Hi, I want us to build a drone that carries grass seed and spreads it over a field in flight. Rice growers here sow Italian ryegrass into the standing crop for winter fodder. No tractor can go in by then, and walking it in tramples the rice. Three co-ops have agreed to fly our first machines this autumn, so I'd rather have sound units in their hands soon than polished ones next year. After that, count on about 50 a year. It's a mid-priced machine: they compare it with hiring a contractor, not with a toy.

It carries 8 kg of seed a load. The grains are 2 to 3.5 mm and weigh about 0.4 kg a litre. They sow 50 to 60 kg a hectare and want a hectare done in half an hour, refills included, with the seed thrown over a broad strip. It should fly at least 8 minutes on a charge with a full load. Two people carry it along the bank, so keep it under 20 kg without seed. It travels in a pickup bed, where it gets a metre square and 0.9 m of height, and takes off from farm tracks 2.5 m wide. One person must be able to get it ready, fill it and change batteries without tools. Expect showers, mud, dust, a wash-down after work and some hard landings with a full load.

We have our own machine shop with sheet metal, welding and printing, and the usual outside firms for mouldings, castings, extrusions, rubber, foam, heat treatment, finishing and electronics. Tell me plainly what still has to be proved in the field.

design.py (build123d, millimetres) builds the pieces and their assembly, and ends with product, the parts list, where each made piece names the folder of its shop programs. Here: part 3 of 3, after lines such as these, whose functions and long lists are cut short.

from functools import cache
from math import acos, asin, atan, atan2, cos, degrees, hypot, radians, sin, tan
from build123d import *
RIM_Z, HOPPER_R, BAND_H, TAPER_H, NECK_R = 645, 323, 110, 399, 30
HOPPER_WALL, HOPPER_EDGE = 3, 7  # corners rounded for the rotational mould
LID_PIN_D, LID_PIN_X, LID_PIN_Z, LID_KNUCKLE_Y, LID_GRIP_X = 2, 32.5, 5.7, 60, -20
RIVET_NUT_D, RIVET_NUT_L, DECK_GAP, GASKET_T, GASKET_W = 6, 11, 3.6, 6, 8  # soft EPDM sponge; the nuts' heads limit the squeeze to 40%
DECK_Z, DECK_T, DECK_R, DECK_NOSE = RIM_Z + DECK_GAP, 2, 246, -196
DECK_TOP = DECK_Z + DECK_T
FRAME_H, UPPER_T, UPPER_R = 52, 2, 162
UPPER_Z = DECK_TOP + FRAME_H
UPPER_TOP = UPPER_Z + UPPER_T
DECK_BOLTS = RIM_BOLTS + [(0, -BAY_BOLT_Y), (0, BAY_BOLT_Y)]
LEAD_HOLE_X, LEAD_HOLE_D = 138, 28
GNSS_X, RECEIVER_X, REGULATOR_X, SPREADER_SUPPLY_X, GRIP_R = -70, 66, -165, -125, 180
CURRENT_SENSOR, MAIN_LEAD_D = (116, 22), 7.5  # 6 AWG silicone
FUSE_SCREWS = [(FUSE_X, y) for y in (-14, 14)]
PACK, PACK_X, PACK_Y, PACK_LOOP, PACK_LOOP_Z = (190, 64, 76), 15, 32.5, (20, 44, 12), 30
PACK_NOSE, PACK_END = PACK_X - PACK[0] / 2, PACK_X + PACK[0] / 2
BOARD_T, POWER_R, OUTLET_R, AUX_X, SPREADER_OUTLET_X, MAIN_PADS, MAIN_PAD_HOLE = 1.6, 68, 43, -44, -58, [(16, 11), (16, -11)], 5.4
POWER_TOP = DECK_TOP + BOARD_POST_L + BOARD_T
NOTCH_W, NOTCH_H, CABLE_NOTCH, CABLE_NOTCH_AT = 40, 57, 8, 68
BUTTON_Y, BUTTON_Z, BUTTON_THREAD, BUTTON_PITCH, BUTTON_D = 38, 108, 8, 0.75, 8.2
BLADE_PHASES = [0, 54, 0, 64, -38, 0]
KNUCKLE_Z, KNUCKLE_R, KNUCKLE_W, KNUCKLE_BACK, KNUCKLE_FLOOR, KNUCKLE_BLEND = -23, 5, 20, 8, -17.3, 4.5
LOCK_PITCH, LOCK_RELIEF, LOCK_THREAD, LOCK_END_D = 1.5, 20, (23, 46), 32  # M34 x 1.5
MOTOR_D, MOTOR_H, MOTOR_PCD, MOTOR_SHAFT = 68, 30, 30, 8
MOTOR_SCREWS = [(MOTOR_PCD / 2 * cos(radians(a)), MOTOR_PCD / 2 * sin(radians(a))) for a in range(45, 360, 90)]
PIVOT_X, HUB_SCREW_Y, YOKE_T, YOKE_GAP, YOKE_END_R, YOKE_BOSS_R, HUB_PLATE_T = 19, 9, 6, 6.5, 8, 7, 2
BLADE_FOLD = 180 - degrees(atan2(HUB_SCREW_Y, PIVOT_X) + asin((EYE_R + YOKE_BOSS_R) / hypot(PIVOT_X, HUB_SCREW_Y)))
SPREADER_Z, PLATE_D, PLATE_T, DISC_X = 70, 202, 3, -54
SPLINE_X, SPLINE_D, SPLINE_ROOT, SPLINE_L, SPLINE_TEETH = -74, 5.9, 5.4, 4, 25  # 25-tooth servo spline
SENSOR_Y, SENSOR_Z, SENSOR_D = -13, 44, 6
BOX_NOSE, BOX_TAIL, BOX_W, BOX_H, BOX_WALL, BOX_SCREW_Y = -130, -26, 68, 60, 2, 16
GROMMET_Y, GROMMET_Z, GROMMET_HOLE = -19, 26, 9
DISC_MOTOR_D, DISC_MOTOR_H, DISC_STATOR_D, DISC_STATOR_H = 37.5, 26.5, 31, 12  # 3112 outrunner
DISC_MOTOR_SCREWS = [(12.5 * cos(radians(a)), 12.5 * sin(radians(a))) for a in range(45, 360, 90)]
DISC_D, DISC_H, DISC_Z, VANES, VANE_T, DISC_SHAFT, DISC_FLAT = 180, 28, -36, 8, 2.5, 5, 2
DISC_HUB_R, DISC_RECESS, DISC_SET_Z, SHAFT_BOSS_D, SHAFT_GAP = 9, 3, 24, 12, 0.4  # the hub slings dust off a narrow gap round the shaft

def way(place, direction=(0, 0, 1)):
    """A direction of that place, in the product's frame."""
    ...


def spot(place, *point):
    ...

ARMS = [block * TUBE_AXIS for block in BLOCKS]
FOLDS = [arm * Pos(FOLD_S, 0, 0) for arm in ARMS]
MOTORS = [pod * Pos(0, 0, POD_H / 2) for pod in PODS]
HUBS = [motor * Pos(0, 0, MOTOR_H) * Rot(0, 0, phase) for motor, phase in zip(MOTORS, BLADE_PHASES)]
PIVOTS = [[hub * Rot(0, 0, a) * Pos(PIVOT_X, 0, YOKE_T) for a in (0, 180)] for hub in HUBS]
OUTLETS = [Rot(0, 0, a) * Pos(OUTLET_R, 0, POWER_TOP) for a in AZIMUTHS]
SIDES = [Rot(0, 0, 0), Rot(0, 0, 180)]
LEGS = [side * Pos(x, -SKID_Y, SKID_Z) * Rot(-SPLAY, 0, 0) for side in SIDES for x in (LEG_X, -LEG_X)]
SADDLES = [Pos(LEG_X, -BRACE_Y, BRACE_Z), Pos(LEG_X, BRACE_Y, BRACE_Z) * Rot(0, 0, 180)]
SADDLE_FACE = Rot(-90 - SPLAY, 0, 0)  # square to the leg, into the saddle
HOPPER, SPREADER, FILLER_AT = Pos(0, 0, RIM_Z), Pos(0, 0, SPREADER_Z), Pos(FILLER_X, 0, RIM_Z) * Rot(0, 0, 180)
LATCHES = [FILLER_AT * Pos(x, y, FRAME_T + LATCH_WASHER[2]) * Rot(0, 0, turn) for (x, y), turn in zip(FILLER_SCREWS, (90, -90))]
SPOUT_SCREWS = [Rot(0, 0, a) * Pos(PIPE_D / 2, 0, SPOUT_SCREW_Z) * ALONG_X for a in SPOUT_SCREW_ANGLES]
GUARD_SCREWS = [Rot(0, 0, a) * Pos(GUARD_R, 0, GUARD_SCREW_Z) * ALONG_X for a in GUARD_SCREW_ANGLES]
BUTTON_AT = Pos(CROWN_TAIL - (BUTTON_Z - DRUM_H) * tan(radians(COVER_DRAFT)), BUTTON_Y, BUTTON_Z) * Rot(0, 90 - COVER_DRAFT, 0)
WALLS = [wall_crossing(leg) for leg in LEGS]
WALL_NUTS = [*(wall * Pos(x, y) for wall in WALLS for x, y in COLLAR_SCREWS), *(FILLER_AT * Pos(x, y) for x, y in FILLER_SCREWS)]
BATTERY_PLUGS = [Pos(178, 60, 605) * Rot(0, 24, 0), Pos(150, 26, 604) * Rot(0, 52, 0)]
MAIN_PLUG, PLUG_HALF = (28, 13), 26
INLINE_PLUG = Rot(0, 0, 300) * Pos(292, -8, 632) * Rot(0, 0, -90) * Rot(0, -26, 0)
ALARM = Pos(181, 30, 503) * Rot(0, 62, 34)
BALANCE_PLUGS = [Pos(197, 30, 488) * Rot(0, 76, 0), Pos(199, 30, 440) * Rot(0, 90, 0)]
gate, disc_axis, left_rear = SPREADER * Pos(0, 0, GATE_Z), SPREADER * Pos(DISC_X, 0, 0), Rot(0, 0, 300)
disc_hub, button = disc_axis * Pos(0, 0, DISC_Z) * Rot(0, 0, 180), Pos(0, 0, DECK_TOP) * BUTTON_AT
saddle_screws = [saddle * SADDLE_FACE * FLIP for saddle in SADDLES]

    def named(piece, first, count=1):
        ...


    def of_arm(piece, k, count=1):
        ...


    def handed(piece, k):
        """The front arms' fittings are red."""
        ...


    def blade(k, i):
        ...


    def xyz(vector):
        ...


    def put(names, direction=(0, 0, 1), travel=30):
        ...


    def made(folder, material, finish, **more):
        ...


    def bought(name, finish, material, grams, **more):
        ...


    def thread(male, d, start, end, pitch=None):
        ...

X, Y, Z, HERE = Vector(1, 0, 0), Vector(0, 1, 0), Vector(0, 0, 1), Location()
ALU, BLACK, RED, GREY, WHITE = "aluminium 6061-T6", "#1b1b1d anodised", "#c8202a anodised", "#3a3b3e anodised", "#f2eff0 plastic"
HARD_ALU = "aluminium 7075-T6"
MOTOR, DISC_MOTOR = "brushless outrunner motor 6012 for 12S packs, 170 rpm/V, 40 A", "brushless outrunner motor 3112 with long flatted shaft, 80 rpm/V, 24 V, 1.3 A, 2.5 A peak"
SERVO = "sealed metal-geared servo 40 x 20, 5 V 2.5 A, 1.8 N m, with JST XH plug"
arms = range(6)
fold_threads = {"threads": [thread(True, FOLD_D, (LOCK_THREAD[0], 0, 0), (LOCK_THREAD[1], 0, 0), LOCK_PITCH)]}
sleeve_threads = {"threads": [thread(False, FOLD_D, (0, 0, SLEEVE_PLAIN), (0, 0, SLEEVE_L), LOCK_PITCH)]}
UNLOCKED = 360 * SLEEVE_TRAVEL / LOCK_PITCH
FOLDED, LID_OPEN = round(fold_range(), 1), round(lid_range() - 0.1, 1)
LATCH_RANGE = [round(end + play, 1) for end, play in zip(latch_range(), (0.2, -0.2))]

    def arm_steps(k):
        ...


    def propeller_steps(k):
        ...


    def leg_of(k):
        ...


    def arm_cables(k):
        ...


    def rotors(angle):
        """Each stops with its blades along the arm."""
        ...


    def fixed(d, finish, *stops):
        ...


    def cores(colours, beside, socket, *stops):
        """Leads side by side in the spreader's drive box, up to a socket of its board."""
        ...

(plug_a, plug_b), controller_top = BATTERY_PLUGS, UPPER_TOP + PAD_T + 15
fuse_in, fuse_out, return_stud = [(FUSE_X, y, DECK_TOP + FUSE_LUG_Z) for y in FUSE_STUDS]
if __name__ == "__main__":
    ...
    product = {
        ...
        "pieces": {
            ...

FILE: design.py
            "Fold inner": made("fold_inner", HARD_ALU, BLACK), "Front fold inner": made("fold_inner", HARD_ALU, RED),
            "Fold outer": made("fold_outer", HARD_ALU, BLACK, **fold_threads), "Front fold outer": made("fold_outer", HARD_ALU, RED, **fold_threads),
            "Lock sleeve": made("lock_sleeve", HARD_ALU, BLACK, **sleeve_threads), "Front lock sleeve": made("lock_sleeve", HARD_ALU, RED, **sleeve_threads),
            "Fold pin": made("fold_pin", "stainless steel 420", "stainless steel"),
            "Pod": made("pod", ALU, BLACK), "Pod plate": made("pod_plate", ALU, BLACK), "Yoke": made("yoke", ALU, BLACK), "Hub plate": made("hub_plate", ALU, BLACK),
            "Front leg": made("front_leg", ALU, GREY), "Rear leg": made("rear_leg", ALU, GREY), "Skid": made("skid", ALU, GREY), "Brace": made("brace", ALU, BLACK), "Skid sleeve": made("skid_sleeve", "foam", "#2c2e30 foam"),
            "Leg socket": made("leg_socket", ALU, BLACK), "Leg plug": made("leg_plug", ALU, "aluminium"), "Brace saddle": made("brace_saddle", "PA12", "black plastic"),
            "Collar plate": made("collar_plate", ALU, "aluminium"), "Collar sleeve": made("collar_sleeve", ALU, "aluminium"),
            "Spreader body": made("spreader_body", "PA12", WHITE), "Drive cover": made("drive_cover", "PA12", WHITE), "Guard": made("guard", "PA12", WHITE), "Disc": made("disc", "PA12", WHITE),
            "Flap": made("flap", "stainless steel 304", "stainless steel"), "Gate shaft": made("gate_shaft", "stainless steel 303", "stainless steel"),
            "Motor base": bought(MOTOR, BLACK, "aluminium", 48, threads=[thread(False, 4, (x, y, 0), (x, y, 7)) for x, y in MOTOR_SCREWS]),
            "Motor stator": bought(MOTOR, "copper", "copper", 130), "Motor bearing": bought(MOTOR, "steel", "steel", 4),
            "Motor bell": bought(MOTOR, BLACK, "aluminium", 104, threads=[thread(False, 3, (0, y, MOTOR_H), (0, y, MOTOR_H - 9)) for y in (-HUB_SCREW_Y, HUB_SCREW_Y)]),
            "CCW blade": bought("folding propeller blade 22 x 7 inch, counter-clockwise", "#202124 plastic", "PA6-GF30", 32),
            "CW blade": bought("folding propeller blade 22 x 7 inch, clockwise", "#202124 plastic", "PA6-GF30", 32),
            "Speed controller": bought("potted brushless speed controller 60 V 50 A with reservoir capacitors, XT60 inlet and 12 V output", "black plastic", "epoxy", 50),
            "Lamp": bought("LED navigation lamp, green, 12 V 1 W", "#39e07a plastic", "PC", 7),
            "Battery": bought("lithium polymer pack 6S 22.2 V 16 Ah 20C with protection, thermistor and pull loop", "#24262b plastic", "PVC", 1900),
            "Battery strap": bought("hook-and-loop cinch strap 20 x 250 with an eye at each end", "black fabric", "fabric", 10, flexible=True),
            "Battery socket": bought("anti-spark socket, two shrouded 8 mm contacts, 150 A, 250 A for 30 s", "#f2b22a plastic", "PA6", 18),
            "Harness plug": bought("plug, two 8 mm pins, 150 A, 250 A for 30 s", "#f2b22a plastic", "PA6", 16),
            "Arm socket": bought("XT60PW board socket 60 A", "#f2b22a plastic", "PA6", 4), "Arm plug": bought("XT60 plug 60 A", "#f2b22a plastic", "PA6", 4),
            "Cell alarm": bought("6S cell voltage alarm", "black plastic", "ABS", 9), "Balance plug": bought("7-pole balance plug with grip", "black plastic", "PA6", 3),
            "Inline plug": bought("sealed 4-pole inline plug pair 5 A", "black plastic", "PA6", 16),
            "Regulator": bought("potted regulator 60 V to 5 V 3 A", "black plastic", "epoxy", 20),
            "Spreader supply": bought("potted regulator 60 V to 24 V 4 A with current limit", "black plastic", "epoxy", 45),
            "Current sensor": bought("Hall current sensor 300 A with a 10 mm window, 5 V", "black plastic", "PA6", 15),
            "Flight controller": bought("flight controller with gyroscopes, accelerometers and barometer, 5 V 3 W", "#44474d plastic", "ABS", 60),
            "Satellite receiver": bought("GNSS receiver with compass, 5 V", "#44474d plastic", "ABS", 35, threads=[thread(True, 3, (0, 0, 0), (0, 0, -6))]),
            "Radio receiver": bought("2.4 GHz 12-channel receiver, 5 V", "black plastic", "ABS", 15),
            "Arming button": bought("sealed push button M8 x 0.75, 5 V", "#55565a plastic", "PA6", 3, threads=[thread(True, BUTTON_THREAD, (0, 0, 0), (0, 0, -10), BUTTON_PITCH)]),
            "Button nut": bought("panel nut M8 x 0.75, 10 across flats", "nickel", "brass", 0.6, threads=[thread(False, BUTTON_THREAD, (0, 0, 0), (0, 0, 2), BUTTON_PITCH)]),
            "Main fuse": bought("MIDI fuse 200 A 58 V on a block with return stud and stud caps", "black plastic", "PA6-GF30", 50, threads=[thread(False, 3, (0, y, 0), (0, y, 6)) for _, y in FUSE_SCREWS]),
            "Servo case": bought(SERVO, "black plastic", "PA6", 58), "Servo output": bought(SERVO, "steel", "steel", 2, threads=[thread(False, 3, (0, 0, SPLINE_L), (0, 0, SPLINE_L - 6))]),
            "Servo horn": bought("round servo horn 20, 25-tooth spline, two 3.1 holes 14 apart", "aluminium", "aluminium", 3),
            "Disc motor base": bought(DISC_MOTOR, BLACK, "aluminium", 60, threads=[thread(False, 3, (x, y, 0), (x, y, 5)) for x, y in DISC_MOTOR_SCREWS]),
            "Disc motor bell": bought(DISC_MOTOR, BLACK, "steel", 44, threads=[thread(False, 3, (0, 0, DISC_Z + DISC_RECESS), (0, 0, DISC_Z + DISC_RECESS + 9))]),
            "Disc controller": bought("potted brushless speed controller 36 V 10 A, limit set to 2.5 A", "black plastic", "epoxy", 9),
            "Seed sensor": bought("infrared reflex sensor 6 mm, 5 V", "black plastic", "ABS", 3),

            "Fold bush": bought("steel-backed PTFE bush 4 x 5.5 x 8", "zinc steel", "steel", 0.6),
            "Friction washer": bought("polyurethane washer 4.2 x 10 x 1, 90 Shore A", "black rubber", "TPU", 0.1), "Edge bush": bought("nylon edge bush for tube 28 x 1", "black plastic", "PA6", 0.9),
            "Pivot sleeve": bought("spacer sleeve 4.1 x 6 x 6.5", "stainless steel", "stainless steel", 0.8), "Crush sleeve": bought("spacer sleeve 4.2 x 6 x 20", "stainless steel", "stainless steel", 2.3),
            "Cable clamp": bought("self-adhesive cable clamp 5 mm", "black plastic", "PA6", 1),
            "Deck grommet": bought("grommet 24 x 28 x 2", "black rubber", "rubber EPDM", 2), "Drive grommet": bought("grommet 5 x 9 x 2", "black rubber", "rubber EPDM", 0.5),
            "Rivet nut": bought("rivet nut M4 with spacer head", "aluminium", "aluminium", 1, set=True, threads=[thread(False, 4, (0, 0, -HOPPER_WALL), (0, 0, -RIVET_NUT_L))]),
            "Wall nut": bought("rivet nut M4 with small countersunk head", "aluminium", "aluminium", 0.6, set=True, threads=[thread(False, 4, (0, 0, -HOPPER_WALL), (0, 0, -RIVET_NUT_L))]),
            "Gate pin": bought("spring pin ISO 8752 3 x 6", "stainless steel", "stainless steel", 0.2),
            "Long pin": bought("spring pin ISO 8752 3 x 36", "stainless steel", "stainless steel", 1.3), "Tube pin": bought("spring pin ISO 8752 3 x 32", "stainless steel", "stainless steel", 1.1),
            "Brace pin": bought("spring pin ISO 8752 3 x 26", "stainless steel", "stainless steel", 0.9), "Blade washer": bought("PTFE washer 6.2 x 12 x 0.8", "white plastic", "PTFE", 0.15),
            "Wave washer": bought("light wave spring washer 6.2 x 12 x 0.3, free height 1.4, 60 N at 0.7", "stainless steel", "stainless steel", 0.2),
            **{name: {"bought": size, **({"finish": "stainless steel"} if size[:3] in ("ISO", "DIN", "TAP") else {})} for size, names in {
                "ISO7380 M3x5": ["Flap screw"], "ISO7380 M3x6": ["Post foot screw", "Spacer screw", "Board screw", "Fuse screw", "Pod screw", "Disc motor screw", "Horn screw"], "ISO7380 M3x8": ["Tray screw", "Cover screw", "Disc screw"],
                "ISO7380 M3x20": ["Hub screw"], "ISO7380 M4x8": ["Block screw", "Socket screw"], "ISO7380 M4x12": ["Collar screw", "Filler screw"], "ISO7380 M4x14": ["Pivot screw"],
                "ISO7380 M4x16": ["Deck screw"], "ISO7380 M4x20": ["Latch screw"], "ISO7380 M4x25": ["Saddle screw"], "ISO4762 M4x16": ["Leg screw"], "ISO4762 M4x8": ["Motor screw"], "ISO10642 M3x6": ["Spout screw"],
                "TAPPING 2.9x9.5": ["Guard screw", "Drive cover screw", "Servo screw"], "TAPPING 2.2x6.5": ["Spreader board screw"],
                "ISO4026 M3x6": ["Disc set screw"], "ISO7089 M3": ["Disc washer"], "ISO7089 M4": ["Latch washer"],
                "DIN6799 3.2": ["Fold clip"], "ISO2338 2x18": ["Lid pin"], "ORING 31.5x1.5": ["Drag ring"], "ORING 7.5x1.5": ["Gate seal"],
                "INSERT M3x3": ["Spout insert"], "INSERT M3x4": ["Disc insert"], "INSERT M4x8": ["Saddle insert"]}.items() for name in names}},
        "bodies": {
            "frame": ["Deck-1"],
            **{f"outer arm {k + 1}": [handed("Fold outer", k), *named("Long pin", 6 + k), *named("Tube pin", 6 + k), *named("Arm plug", 6 + k), *of_arm("Pod screw", k, 4), *of_arm("Motor screw", k, 4), *of_arm("Motor bearing", k, 2),
                                      *[f"{piece}-{k + 1}" for piece in ("Outer tube", "Pod", "Pod plate", "Speed controller", "Lamp", "Motor base", "Motor stator", "Fold pin", "Fold clip", "Drag ring")]] for k in arms},
            **{f"sleeve {k + 1}": [handed("Lock sleeve", k)] for k in arms},
            **{f"rotor {k + 1}": [f"{piece}-{k + 1}" for piece in ("Motor bell", "Yoke", "Hub plate")] + [name for piece in ("Hub screw", "Pivot screw", "Pivot sleeve", "Blade washer", "Wave washer") for name in of_arm(piece, k, 2)] for k in arms},
            **{f"blade {k + 1}{'ab'[i]}": [blade(k, i)] for k in arms for i in (0, 1)},
            "gate": ["Gate shaft-1", "Flap-1", "Flap screw-1", "Flap screw-2", "Gate seal-1", "Gate pin-1", "Gate pin-2", "Servo horn-1", "Horn screw-1", "Servo output-1"],
            "disc": ["Disc motor bell-1", "Disc-1", "Disc insert-1", "Disc set screw-1", "Disc washer-1", "Disc screw-1"],
            **{f"latch {k + 1}": [f"Lid latch-{k + 1}"] for k in (0, 1)},
            "lid": ["Filler lid-1"]},
        "joins": [
            # The tubes are bonded with epoxy and pinned. The legs' plugs are bonded with epoxy.
            *[join for k in arms for join in (
                [f"Inner tube-{k + 1}", handed("Root block", k), "glue"], [f"Inner tube-{k + 1}", handed("Fold inner", k), "glue"],
                [f"Outer tube-{k + 1}", handed("Fold outer", k), "glue"], [f"Outer tube-{k + 1}", f"Pod-{k + 1}", "glue"],
                [f"Long pin-{k + 1}", handed("Root block", k), "press"], [f"Tube pin-{k + 1}", handed("Fold inner", k), "press"],
                [f"Long pin-{k + 7}", handed("Fold outer", k), "press"], [f"Tube pin-{k + 7}", f"Pod-{k + 1}", "press"],
                [f"Fold bush-{k + 1}", handed("Fold inner", k), "press"], [f"Fold clip-{k + 1}", f"Fold pin-{k + 1}", "snap"],
                [f"Speed controller-{k + 1}", f"Pod plate-{k + 1}", "glue"], [f"Lamp-{k + 1}", f"Pod-{k + 1}", "glue"],
                [f"Arm socket-{k + 1}", "Power board-1", "solder"], [f"Arm plug-{k + 1}", f"Arm socket-{k + 1}", "press"],
                [f"Arm plug-{k + 7}", f"Speed controller-{k + 1}", "press"], [f"Edge bush-{k + 1}", f"Inner tube-{k + 1}", "press"])],
            # TIG fillet welds
            *[[leg_of(k), f"Skid-{k // 2 + 1}", "weld"] for k in range(4)], *[[f"Collar sleeve-{k + 1}", f"Collar plate-{k + 1}", "weld"] for k in range(4)],
            *[[f"Skid sleeve-{k + 1}", f"Skid-{k // 2 + 1}", "press"] for k in range(4)], *[[f"Leg plug-{k + 1}", leg_of(k), "glue"] for k in range(4)],
            *[[name, "Hopper-1", "crimp"] for name in named("Rivet nut", 0, len(DECK_BOLTS)) + named("Wall nut", 0, len(WALL_NUTS))],
            *[[name, other, "glue"] for name in named("Foam pad", 0, 4) for other in ("Upper plate-1", "Flight controller-1")],
            *[[name, "Deck-1", "glue"] for name in ("Deck gasket-1", "Deck gasket-2", "Regulator-1", "Spreader supply-1", "Current sensor-1", "Cable clamp-1")], ["Radio receiver-1", "Upper plate-1", "glue"],
            *[join for k in (1, 2) for join in (
                ["Battery strap-1", f"Battery-{k}", "tie"], ["Battery strap-1", f"Tray post-{k + 2}", "tie"], [f"Harness plug-{k}", f"Battery socket-{k}", "press"], [f"Gate pin-{k}", "Gate shaft-1", "press"],
                [f"Lid pin-{k}", "Filler frame-1", "glue"], [f"Saddle insert-{k}", f"Brace saddle-{k}", "press"], [f"Brace saddle-{k}", "Brace-1", "glue"], [f"Brace pin-{k}", "Brace-1", "press"])],
            *[[name, "Hopper-1", "press"] for name in named("Spout insert", 0, 3)], ["Disc insert-1", "Disc-1", "press"],
            ["Lid seal-1", "Filler frame-1", "glue"], ["Seed sensor-1", "Spreader body-1", "glue"], ["Disc controller-1", "Spreader body-1", "glue"],
            ["Deck grommet-1", "Deck-1", "snap"], ["Drive grommet-1", "Drive cover-1", "snap"]],
        "joints": [
            # The sleeve locks the open arm. Unlocked, it sinks against its friction washers, which also keep it folded; the blades are first turned along it.
            *[{"name": f"fold {k + 1}", "type": "hinge", "on": "frame", "moves": f"outer arm {k + 1}", "at": xyz(spot(FOLDS[k], 0, 0, KNUCKLE_Z)), "axis": xyz(way(ARMS[k], Y)), "range": [0, FOLDED],
               "after": {f"lock {k + 1}": UNLOCKED, f"rotor {k + 1}": -BLADE_PHASES[k]}, "holds_by": [f"Friction washer-{2 * k + 1}", handed("Fold outer", k)]} for k in arms],
            *[{"name": f"lock {k + 1}", "type": "screw", "on": f"outer arm {k + 1}", "moves": f"sleeve {k + 1}", "at": xyz(FOLDS[k].position), "axis": xyz(way(ARMS[k], X)), "pitch": LOCK_PITCH, "range": [0, UNLOCKED]} for k in arms],
            *[{"name": f"rotor {k + 1}", "type": "hinge", "on": f"outer arm {k + 1}", "moves": f"rotor {k + 1}", "at": xyz(HUBS[k].position), "axis": xyz(way(ARMS[k]))} for k in arms],
            *[{"name": f"blade {k + 1}{'ab'[i]}", "type": "hinge", "on": f"rotor {k + 1}", "moves": f"blade {k + 1}{'ab'[i]}", "at": xyz(PIVOTS[k][i].position), "axis": xyz(way(ARMS[k])),
               "range": [-round(BLADE_FOLD, 1) + 0.2, round(BLADE_FOLD, 1) - 0.2], "holds_by": [f"Wave washer-{2 * k + i + 1}", blade(k, i)]} for k in arms for i in (0, 1)],
            {"name": "gate", "type": "hinge", "on": "frame", "moves": "gate", "at": xyz(gate.position), "axis": [1, 0, 0], "range": [0, 90]},
            {"name": "disc", "type": "hinge", "on": "frame", "moves": "disc", "at": xyz(disc_axis.position), "axis": [0, 0, 1]},
            *[{"name": f"latch {k + 1}", "type": "hinge", "on": "frame", "moves": f"latch {k + 1}", "at": xyz(latch.position), "axis": [0, 0, 2 * k - 1], "range": LATCH_RANGE,
               "holds_by": [f"Wave washer-{k + 13}", f"Lid latch-{k + 1}"]} for k, latch in enumerate(LATCHES)],
            # Shut, the lid is held by its latches, which are turned aside first; open, by its weight
            {"name": "lid", "type": "hinge", "on": "frame", "moves": "lid", "at": xyz(spot(FILLER_AT, LID_PIN_X, 0, LID_PIN_Z)), "axis": xyz(way(FILLER_AT, Y)), "range": [0, LID_OPEN],
             "after": {"latch 1": 90, "latch 2": 90}, "holds_by": "hand"}],
        "stops": [
            *[{"joint": f"fold {k + 1}", "at": at, "between": pair} for k in arms
              for at, pair in ((0, [handed("Fold outer", k), handed("Fold inner", k)]), (FOLDED, [f"Outer tube-{k + 1}", "Hopper-1"]))],
            *[{"joint": f"lock {k + 1}", "at": at, "between": [handed("Lock sleeve", k), other]} for k in arms for at, other in ((0, handed("Fold inner", k)), (UNLOCKED, f"Long pin-{k + 7}"))],
            {"joint": "lid", "at": 0, "between": ["Filler lid-1", "Filler frame-1"]}, {"joint": "lid", "at": LID_OPEN, "between": ["Filler lid-1", "Hopper-1"]}],
        "drives": [
            *[{"joint": f"rotor {k + 1}", "by": [f"Motor stator-{k + 1}", f"Motor bell-{k + 1}"], "rated": 1.4, "peak": 2.2, "speed": 36000} for k in arms],
            {"joint": "gate", "by": ["Servo case-1", "Servo output-1"], "rated": 0.6, "peak": 1.8, "speed": 300},
            {"joint": "disc", "by": ["Disc motor base-1", "Disc motor bell-1"], "rated": 0.15, "peak": 0.3, "speed": 7200}],
        "tools": [{"on": "Hopper-1", "at": [0, 0, RIM_Z - BAND_H - TAPER_H // 2], "payload_kg": 8}],
        "carries": [{"on": ["Hopper-1"], "newtons": 80}],
        # 44.4 V (50.4 V charged), 240 A peak: two 320 A packs in series by two anti-spark plugs, which are the isolator, then two 6 AWG leads by the 200 A fuse and the current sensor to the power board.
        #   At 26 kg, with leads and 8 kg of seed, hover takes 76 A. Full throttle lifts 1.8 times that weight at 240 A, which the plugs bear for 30 s and the fuse for minutes.
        #   The flight controller reads the sensor: it ends a burst over 150 A after 10 s, and lands if hover takes over 90 A, as an overfilled hopper would make it.
        #   If a motor stops, it stops the opposite one too, lets the machine turn, holds it level and lands at once.
        #   Each rotor: two 12 AWG leads (40 A peak) with an XT60 plug at each end to its 60 V 50 A controller, three phase leads; the controller feeds the pod's lamp and takes pulses by the signal lead.
        # 5 V 3 A: regulator, behind the board's 1 A fuse, for the flight controller alone, which feeds both receivers and the current sensor; its lead also brings the packs' voltage.
        #   The arming button goes to the flight controller and cuts the pulses of all drives.
        # 24 V 4 A: spreader supply, behind the board's 3 A fuse; the spreader cable (5 A) takes it to the spreader board (two 3 A contacts a pole, 4 A fuse), 3.2 A at most.
        #   Disc controller: 0.12 N m an ampere, so 1.3 A rated and 2.5 A peak. The chute's full flow asks 0.11 N m at 800 rpm and 0.17 at 1,200.
        #   Its power pair and signal pair end in one 4-pole JST XH plug (3 A), which can't change places with the servo's 3-pole one
        #   The spreader's command and empty signal go by the white lead between flight controller and spreader supply, which passes them on.
        # 5 V 3 A: spreader board (0.7 A at 24 V), for the gate servo and the seed sensor.
        "cables": [
            *[lead for k in arms for lead in arm_cables(k)],
            fixed(MAIN_LEAD_D, "red rubber", ((*MAIN_PADS[0], POWER_TOP), (0.3, 0, 1)), ((50, 12, 686), X), ((CURRENT_SENSOR[0] - 8, CURRENT_SENSOR[1], fuse_in[2]), X), ((CURRENT_SENSOR[0] + 8, CURRENT_SENSOR[1], fuse_in[2]), X), (fuse_in, (1, 0.2, 0))),
            fixed(MAIN_LEAD_D, "black rubber", ((*MAIN_PADS[1], POWER_TOP), (0.3, 0, 1)), ((50, -12, 686), X), ((108, -22, return_stud[2]), X), (return_stud, (1, -0.2, 0))),
            fixed(MAIN_LEAD_D, "red rubber", (fuse_out, (-1, 0, 0.4)), ((156, 4, 670), -X), ((LEAD_HOLE_X, 6, DECK_Z), -Z), (plug_a, (0, 6, 0), X)),
            fixed(MAIN_LEAD_D, "black rubber", (return_stud, (-1, 1, 0.4)), ((154, -12, 670), (-1, 0.5, 0)), ((LEAD_HOLE_X, -6, DECK_Z), -Z), (plug_b, (0, -6, 0), X)),
            fixed(MAIN_LEAD_D, "black rubber", (plug_a, (0, -6, 0), -X), ((150, 56, 630), (-1, -0.3, 0.2)), ((132, 42, 626), (-0.2, -0.6, -1)), (plug_b, (0, 6, 0), X)),
            *[fixed(MAIN_LEAD_D, colour, (plug_a, (2 * PLUG_HALF, y, 0), X), ((250, 60 + y, 557), -Z), ((226, 60 + y, 537), -X), ((176, 54 + y, 564 + y / 2), (-1, 0, 0.4)), ((PACK_END, PACK_Y + 19 + y, 587), -X)) for y, colour in ((6, "#7a1c20 rubber"), (-6, "black rubber"))],
            *[fixed(MAIN_LEAD_D, colour, (plug_b, (2 * PLUG_HALF, y, 0), X), ((186, 14 + y, 534), (-0.3, -0.8, -0.6)), ((164, -14 + y, 544), (-0.6, -0.5, 0.8)), ((140, -17 + y * 0.7, 580), (-1, 0, 0.5)), ((PACK_END, -PACK_Y + 17 + y * 0.7, 587), -X)) for y, colour in ((6, "#7a1c20 rubber"), (-6, "black rubber"))],
            fixed(2.5, "black rubber", ((*CURRENT_SENSOR, DECK_TOP + 28), Z), ((100, 30, 692), (-1, 0.5, 0.3)), ((86, 38, UPPER_Z), (-0.3, 0, 1)), ((52, 26, 740), (-1, -0.5, 0)), ((26, 9, controller_top), -Z)),
            fixed(4, "white rubber", ((PACK_END, PACK_Y - 16, 577), X), ((150, 8, 560), (1, 0, -0.8)), ((164, 30, 530), (0.3, 0.4, -1)), (ALARM, (-11, 0, 5), X)),
            fixed(4, "white rubber", ((PACK_END, -PACK_Y - 18, 577), X), ((170, -36, 562), (1, 0.3, -0.3)), ((204, 6, 530), (0.1, 0.6, -1)), (BALANCE_PLUGS[0], (0, 0, 0), X)),
            fixed(2, "white rubber", (BALANCE_PLUGS[0], (26, 0, 0), X), (BALANCE_PLUGS[1], (0, 0, 0), X)),
            fixed(4, "black rubber", ((AUX_X, 0, POWER_TOP + 8), Z), ((-66, 10, 688), -X), ((-140, 10, 682), -X), ((REGULATOR_X + 4, 6, DECK_TOP + 12), -Z)),
            fixed(4, "black rubber", ((SPREADER_OUTLET_X, 0, POWER_TOP + 8), Z), ((-74, -8, 682), -X), ((-96, -12, 666), (-1, 0, -0.8)), ((SPREADER_SUPPLY_X + 15, -12, DECK_TOP + 8), -X)),
            fixed(3, "black rubber", ((REGULATOR_X, 16, DECK_TOP + 12), Z), ((-152, 20, UPPER_Z), (0.5, 0, 1)), ((-120, 26, 726), (1, 0, 0.4)), ((-58, 28, 738), (1, -0.3, 0)), ((-26, 15, controller_top), -Z)),
            fixed(3, "black rubber", ((GNSS_X + 18, 0, UPPER_TOP + FRAME_H), -Z), ((-40, 0, 738), X), ((-26, 0, controller_top), -Z)),
            fixed(3, "black rubber", ((RECEIVER_X - 12, 0, UPPER_TOP + 12), Z), ((41, 0, 733), -X), ((26, 0, controller_top), -Z)),
            # The arming button's lead lies in a loop under the crown, and lets the cover be lifted off and the lead unplugged
            fixed(2.5, "black rubber", (button, (0, 0, -16), -Z), ((120, 0, 756), -Y), ((84, -76, 756), -X), ((48, -24, 756), (-0.2, 1, 0)), ((26, 16, controller_top), -Z)),
            fixed(2, "white rubber", ((-26, -15, controller_top), Z), ((-56, -34, 736), (-1, -0.3, 0)), ((-90, -38, UPPER_Z), -Z), ((SPREADER_SUPPLY_X, -20, DECK_TOP + 14), -Z)),
            fixed(5, "black rubber", ((SPREADER_SUPPLY_X, -30, DECK_TOP + 7), -Y), ((-95, -96, 658), (1, -0.6, 0)), ((0, -112, 657), X), (left_rear, (140, 50, 656), (1, 1, 0)), (left_rear, (GRIP_R - 6, CABLE_NOTCH_AT, DECK_TOP + 5), X), (left_rear, (GRIP_R + 16, CABLE_NOTCH_AT, DECK_TOP + 5), X),
                  (left_rear, (262, 96, 653), X), (left_rear, (292, 74, 638), (0.1, -1, -0.7)), (left_rear, (292, 28, 622), -Y), (INLINE_PLUG, (0, 0, 0), X)),
            fixed(5, "black rubber", (INLINE_PLUG, (58, 0, 0), X), ((30, -268, 694), (-0.8, 0.4, 0.6)), ((0, -258, 702), -X), ((-22, -290, 676), (0, -0.6, -1)), ((-20, -318, 640), -Z), ((-14, -324, 536), (0, 0.1, -1)),
                  ((-32, -260, 450), (-0.2, 0.6, -1)), ((-43, -226, 404), (-0.3, 0.6, -1)), ((-88, -188, 336), (-0.4, 0.5, -1)), ((-160, -80, 190), (-0.2, 0.6, -1)),
                  (SPREADER, (BOX_NOSE - 6, GROMMET_Y, GROMMET_Z), X), (SPREADER, (BOX_NOSE + 6, GROMMET_Y, GROMMET_Z), X)),
            *cores(("red", "red", "black", "black", "white", "yellow"), X, "deck", ((BOX_NOSE + 8, GROMMET_Y, GROMMET_Z), Z), ((-120, -16, 46), Z), ((-120, 0, 56), Y), ((-115, 22, 56), Y), ((-112, 30, 50), -Z)),
            *cores(("orange", "red", "brown"), X, "gate", ((-110, 0, 48), Z), ((-108, 8, 56), Y), ((-105, 22, 56), Y), ((-105, 30, 46), -Z)),
            *cores(("white", "black", "red", "black"), X, "disc", ((-112, -24, 6), Z), ((-104, -24, 42), Z), ((-96, -10, 55), Y), ((-96, 22, 56), Y), ((-96, 30, 50), -Z)),
            *cores(("white", "black", "red"), Z, "sensor", ((-40, SENSOR_Y, SENSOR_Z), -X), ((-54, 0, 50), Y), ((-70, 28, 40), -X), ((-86, 29, 38), -X)),
            *cores(("black",) * 3, Z, None, ((-89, -26, 3), X), ((-74, -26, 3), X), ((DISC_X - 4, 0.5 - DISC_MOTOR_D / 2, 3), (0.3, 1, 0)))],
        "order": [
            *[step for k in arms for step in arm_steps(k)],
            *[{"group": f"collar {k + 1}", "steps": [put(f"Collar plate-{k + 1}"), put(f"Collar sleeve-{k + 1}", way(WALLS[k]))]} for k in range(4)],
            *[{"group": f"leg frame {k + 1}", "steps": [put(f"Skid-{k + 1}"), put([leg_of(2 * k), leg_of(2 * k + 1)], way(LEGS[2 * k])), put(named("Leg plug", 2 * k, 2), way(LEGS[2 * k])),
                                                       put(f"Skid sleeve-{2 * k + 1}", way(SIDES[k], X), 170), put(f"Skid sleeve-{2 * k + 2}", way(SIDES[k], -X), 170)]} for k in (0, 1)],
            *[{"group": f"saddle {k + 1}", "steps": [put(f"Brace saddle-{k + 1}"), put(f"Saddle insert-{k + 1}", -way(SADDLES[k] * SADDLE_FACE))]} for k in (0, 1)],
            {"group": "brace", "steps": [put("Brace-1"), put("@saddle 1", -Y, 40), put("@saddle 2", Y, 40), put(named("Brace pin", 0, 2), Z, 35)]},
            {"group": "filler", "steps": [put("Filler frame-1"), put("Lid seal-1"), put("Filler lid-1"), put("Lid pin-1", Y), put("Lid pin-2", -Y)]},
            {"group": "hopper", "steps": [
                put("Hopper-1"), put(named("Rivet nut", 0, len(DECK_BOLTS))), *[put(f"Spout insert-{k + 1}", way(place), 12) for k, place in enumerate(SPOUT_SCREWS)],
                *[step for k, wall in enumerate(WALLS) for step in (put(named("Wall nut", 4 * k, 4), way(wall), 15), put(f"@collar {k + 1}", way(wall)), put(named("Collar screw", 4 * k, 4), way(wall), 15))],
                put(named("Wall nut", 16, 4)), put("@filler"), put(named("Filler screw", 0, 2)),
                put(named("Latch washer", 0, 2)), put(named("Pivot sleeve", 12, 2)), put(named("Lid latch", 0, 2)), put(named("Wave washer", 12, 2)), put(named("Latch washer", 2, 2)), put(named("Latch screw", 0, 2))]},
            {"group": "gate shaft", "steps": [put("Gate shaft-1"), put(named("Gate pin", 0, 2), -X, 10), put("Gate seal-1", X, 70)]},
            {"group": "servo", "steps": [put(["Servo case-1", "Servo output-1"]), put("Servo horn-1", X, 10), put("Horn screw-1", X, 10)]},
            {"group": "disc", "steps": [put("Disc-1"), put("Disc insert-1", -X, 90)]},
            {"group": "drive cover", "steps": [put("Drive cover-1"), put("Drive grommet-1", -X, 10)]},
            {"group": "spreader", "steps": [
                put("Spreader body-1"),
                put(["Disc motor base-1", "Disc motor bell-1"], Z, 70), put(named("Disc motor screw", 0, 4), -Z), put("Seed sensor-1", -X, 18),
                put("@gate shaft", -X, 200), put("Flap-1", Z, 40), put(named("Flap screw", 0, 2), Z, 40),
                {"put": ["@servo"], "path": [[-20, 0, 0], [0, 0, 70]]}, put(named("Servo screw", 0, 4), -X, 50),
                put("Spreader board-1", Y), put(named("Spreader board screw", 0, 4), Y), put("Disc controller-1"), put("@drive cover", Z, 70), put(named("Drive cover screw", 0, 2)),
                put("@disc", -Z, 35), put("Disc washer-1", -Z), put("Disc screw-1", -Z), put("Disc set screw-1", -X, 100), put("Guard-1", X), *[put(f"Guard screw-{k + 1}", way(place)) for k, place in enumerate(GUARD_SCREWS)]]},
            {"group": "power board", "steps": [put("Power board-1"), put(named("Arm socket", 0, 6))]},
            {"group": "upper plate", "steps": [
                put("Upper plate-1"), put("Spacer-7"), put("Post foot screw-15", -Z), put("Satellite receiver-1"), put(named("Foam pad", 0, 4)), put("Flight controller-1"), put("Radio receiver-1")]},
            {"group": "cover", "steps": [put("Cover-1"), put("Arming button-1", way(BUTTON_AT)), put("Button nut-1", -way(BUTTON_AT))]},
            put("Deck-1"), put("Deck grommet-1"), put(named("Leg socket", 0, 4), -Z), put(named("Socket screw", 0, 8)),
            put([f"@arm {k + 1}" for k in arms], Z, 60), put(named("Block screw", 0, 24), -Z),
            put(named("Spacer", 0, 6) + named("Cover post", 0, 4) + named("Board post", 0, 4)), put(named("Post foot screw", 0, 14), -Z),
            put(named("Tray post", 0, 4), -Z), put(named("Tray screw", 0, 4)), put("Battery tray-1", -Z), put(named("Tray screw", 4, 4), -Z),
            put("@power board", Z, 60), put(named("Board screw", 0, 4), Z, 60), *[put(f"Arm plug-{k + 1}", way(OUTLETS[k], X), 12) for k in arms], put(["Regulator-1", "Spreader supply-1", "Current sensor-1", "Cable clamp-1", "Main fuse-1"], Z, 60), put(named("Fuse screw", 0, 2), -Z),
            put("@upper plate"), put(named("Block screw", 24, 24) + named("Spacer screw", 0, 6)),
            put(named("Deck gasket", 0, 2), -Z, 60), put("@hopper", -Z, 120), put(named("Deck screw", 0, len(DECK_BOLTS))),
            *[put(f"@leg frame {k + 1}", -way(LEGS[2 * k]), 260) for k in (0, 1)],
            *[put(f"Leg screw-{k + 1}", way(leg), 100) for k, leg in enumerate(LEGS)],
            put("@brace", -Z, 100), *[put(f"{piece}-{k + 1}", way(place), 35) for k, place in enumerate(saddle_screws) for piece in ("Crush sleeve", "Saddle screw")],
            put("@spreader", -Z, 25), *[put(f"Spout screw-{k + 1}", way(place), 12) for k, place in enumerate(SPOUT_SCREWS)],
            put("@cover", Z, 140), put(named("Cover screw", 0, 4)),
            *[step for k in arms for step in propeller_steps(k)],
            put(named("Battery", 0, 2), X, 300), {"put": ["Battery strap-1"], "in_place": "tied"},
            put(named("Harness plug", 0, 2), X), *[put(f"Battery socket-{k + 1}", way(place, X), 15) for k, place in enumerate(BATTERY_PLUGS)],
            put(["Cell alarm-1", *named("Balance plug", 0, 2)], X), put("Inline plug-1", -Y)],
        "show": [
            {"move": {"latch 1": 90, "latch 2": 90}, "seconds": 0.3},
            {"move": {"lid": LID_OPEN}, "seconds": 0.5}, {"move": {"lid": 0}, "seconds": 0.4},
            {"move": {"latch 1": 0, "latch 2": 0}, "seconds": 0.3},
            {"move": {"disc": -720, **rotors(720)}, "seconds": 1, "steady": True},
            {"move": {"gate": 90, "disc": -2160, **rotors(2160)}, "seconds": 1.8, "steady": True},
            {"move": {"gate": 0, "disc": -2880, **rotors(2880)}, "seconds": 1, "steady": True},
            {"move": {f"lock {k + 1}": UNLOCKED for k in arms}, "seconds": 0.4},
            {"move": {f"fold {k + 1}": FOLDED for k in arms}, "seconds": 1.2}],
        "spec": {"grams": 18000, "volts": 44.4,  # the mass, with packs and without seed, is an estimate
                 "loads": [{"on": "Pod-2", "newtons": 78, "way": xyz(way(ARMS[1])), "at": xyz(MOTORS[1].position)}]}}  # a rotor's full thrust
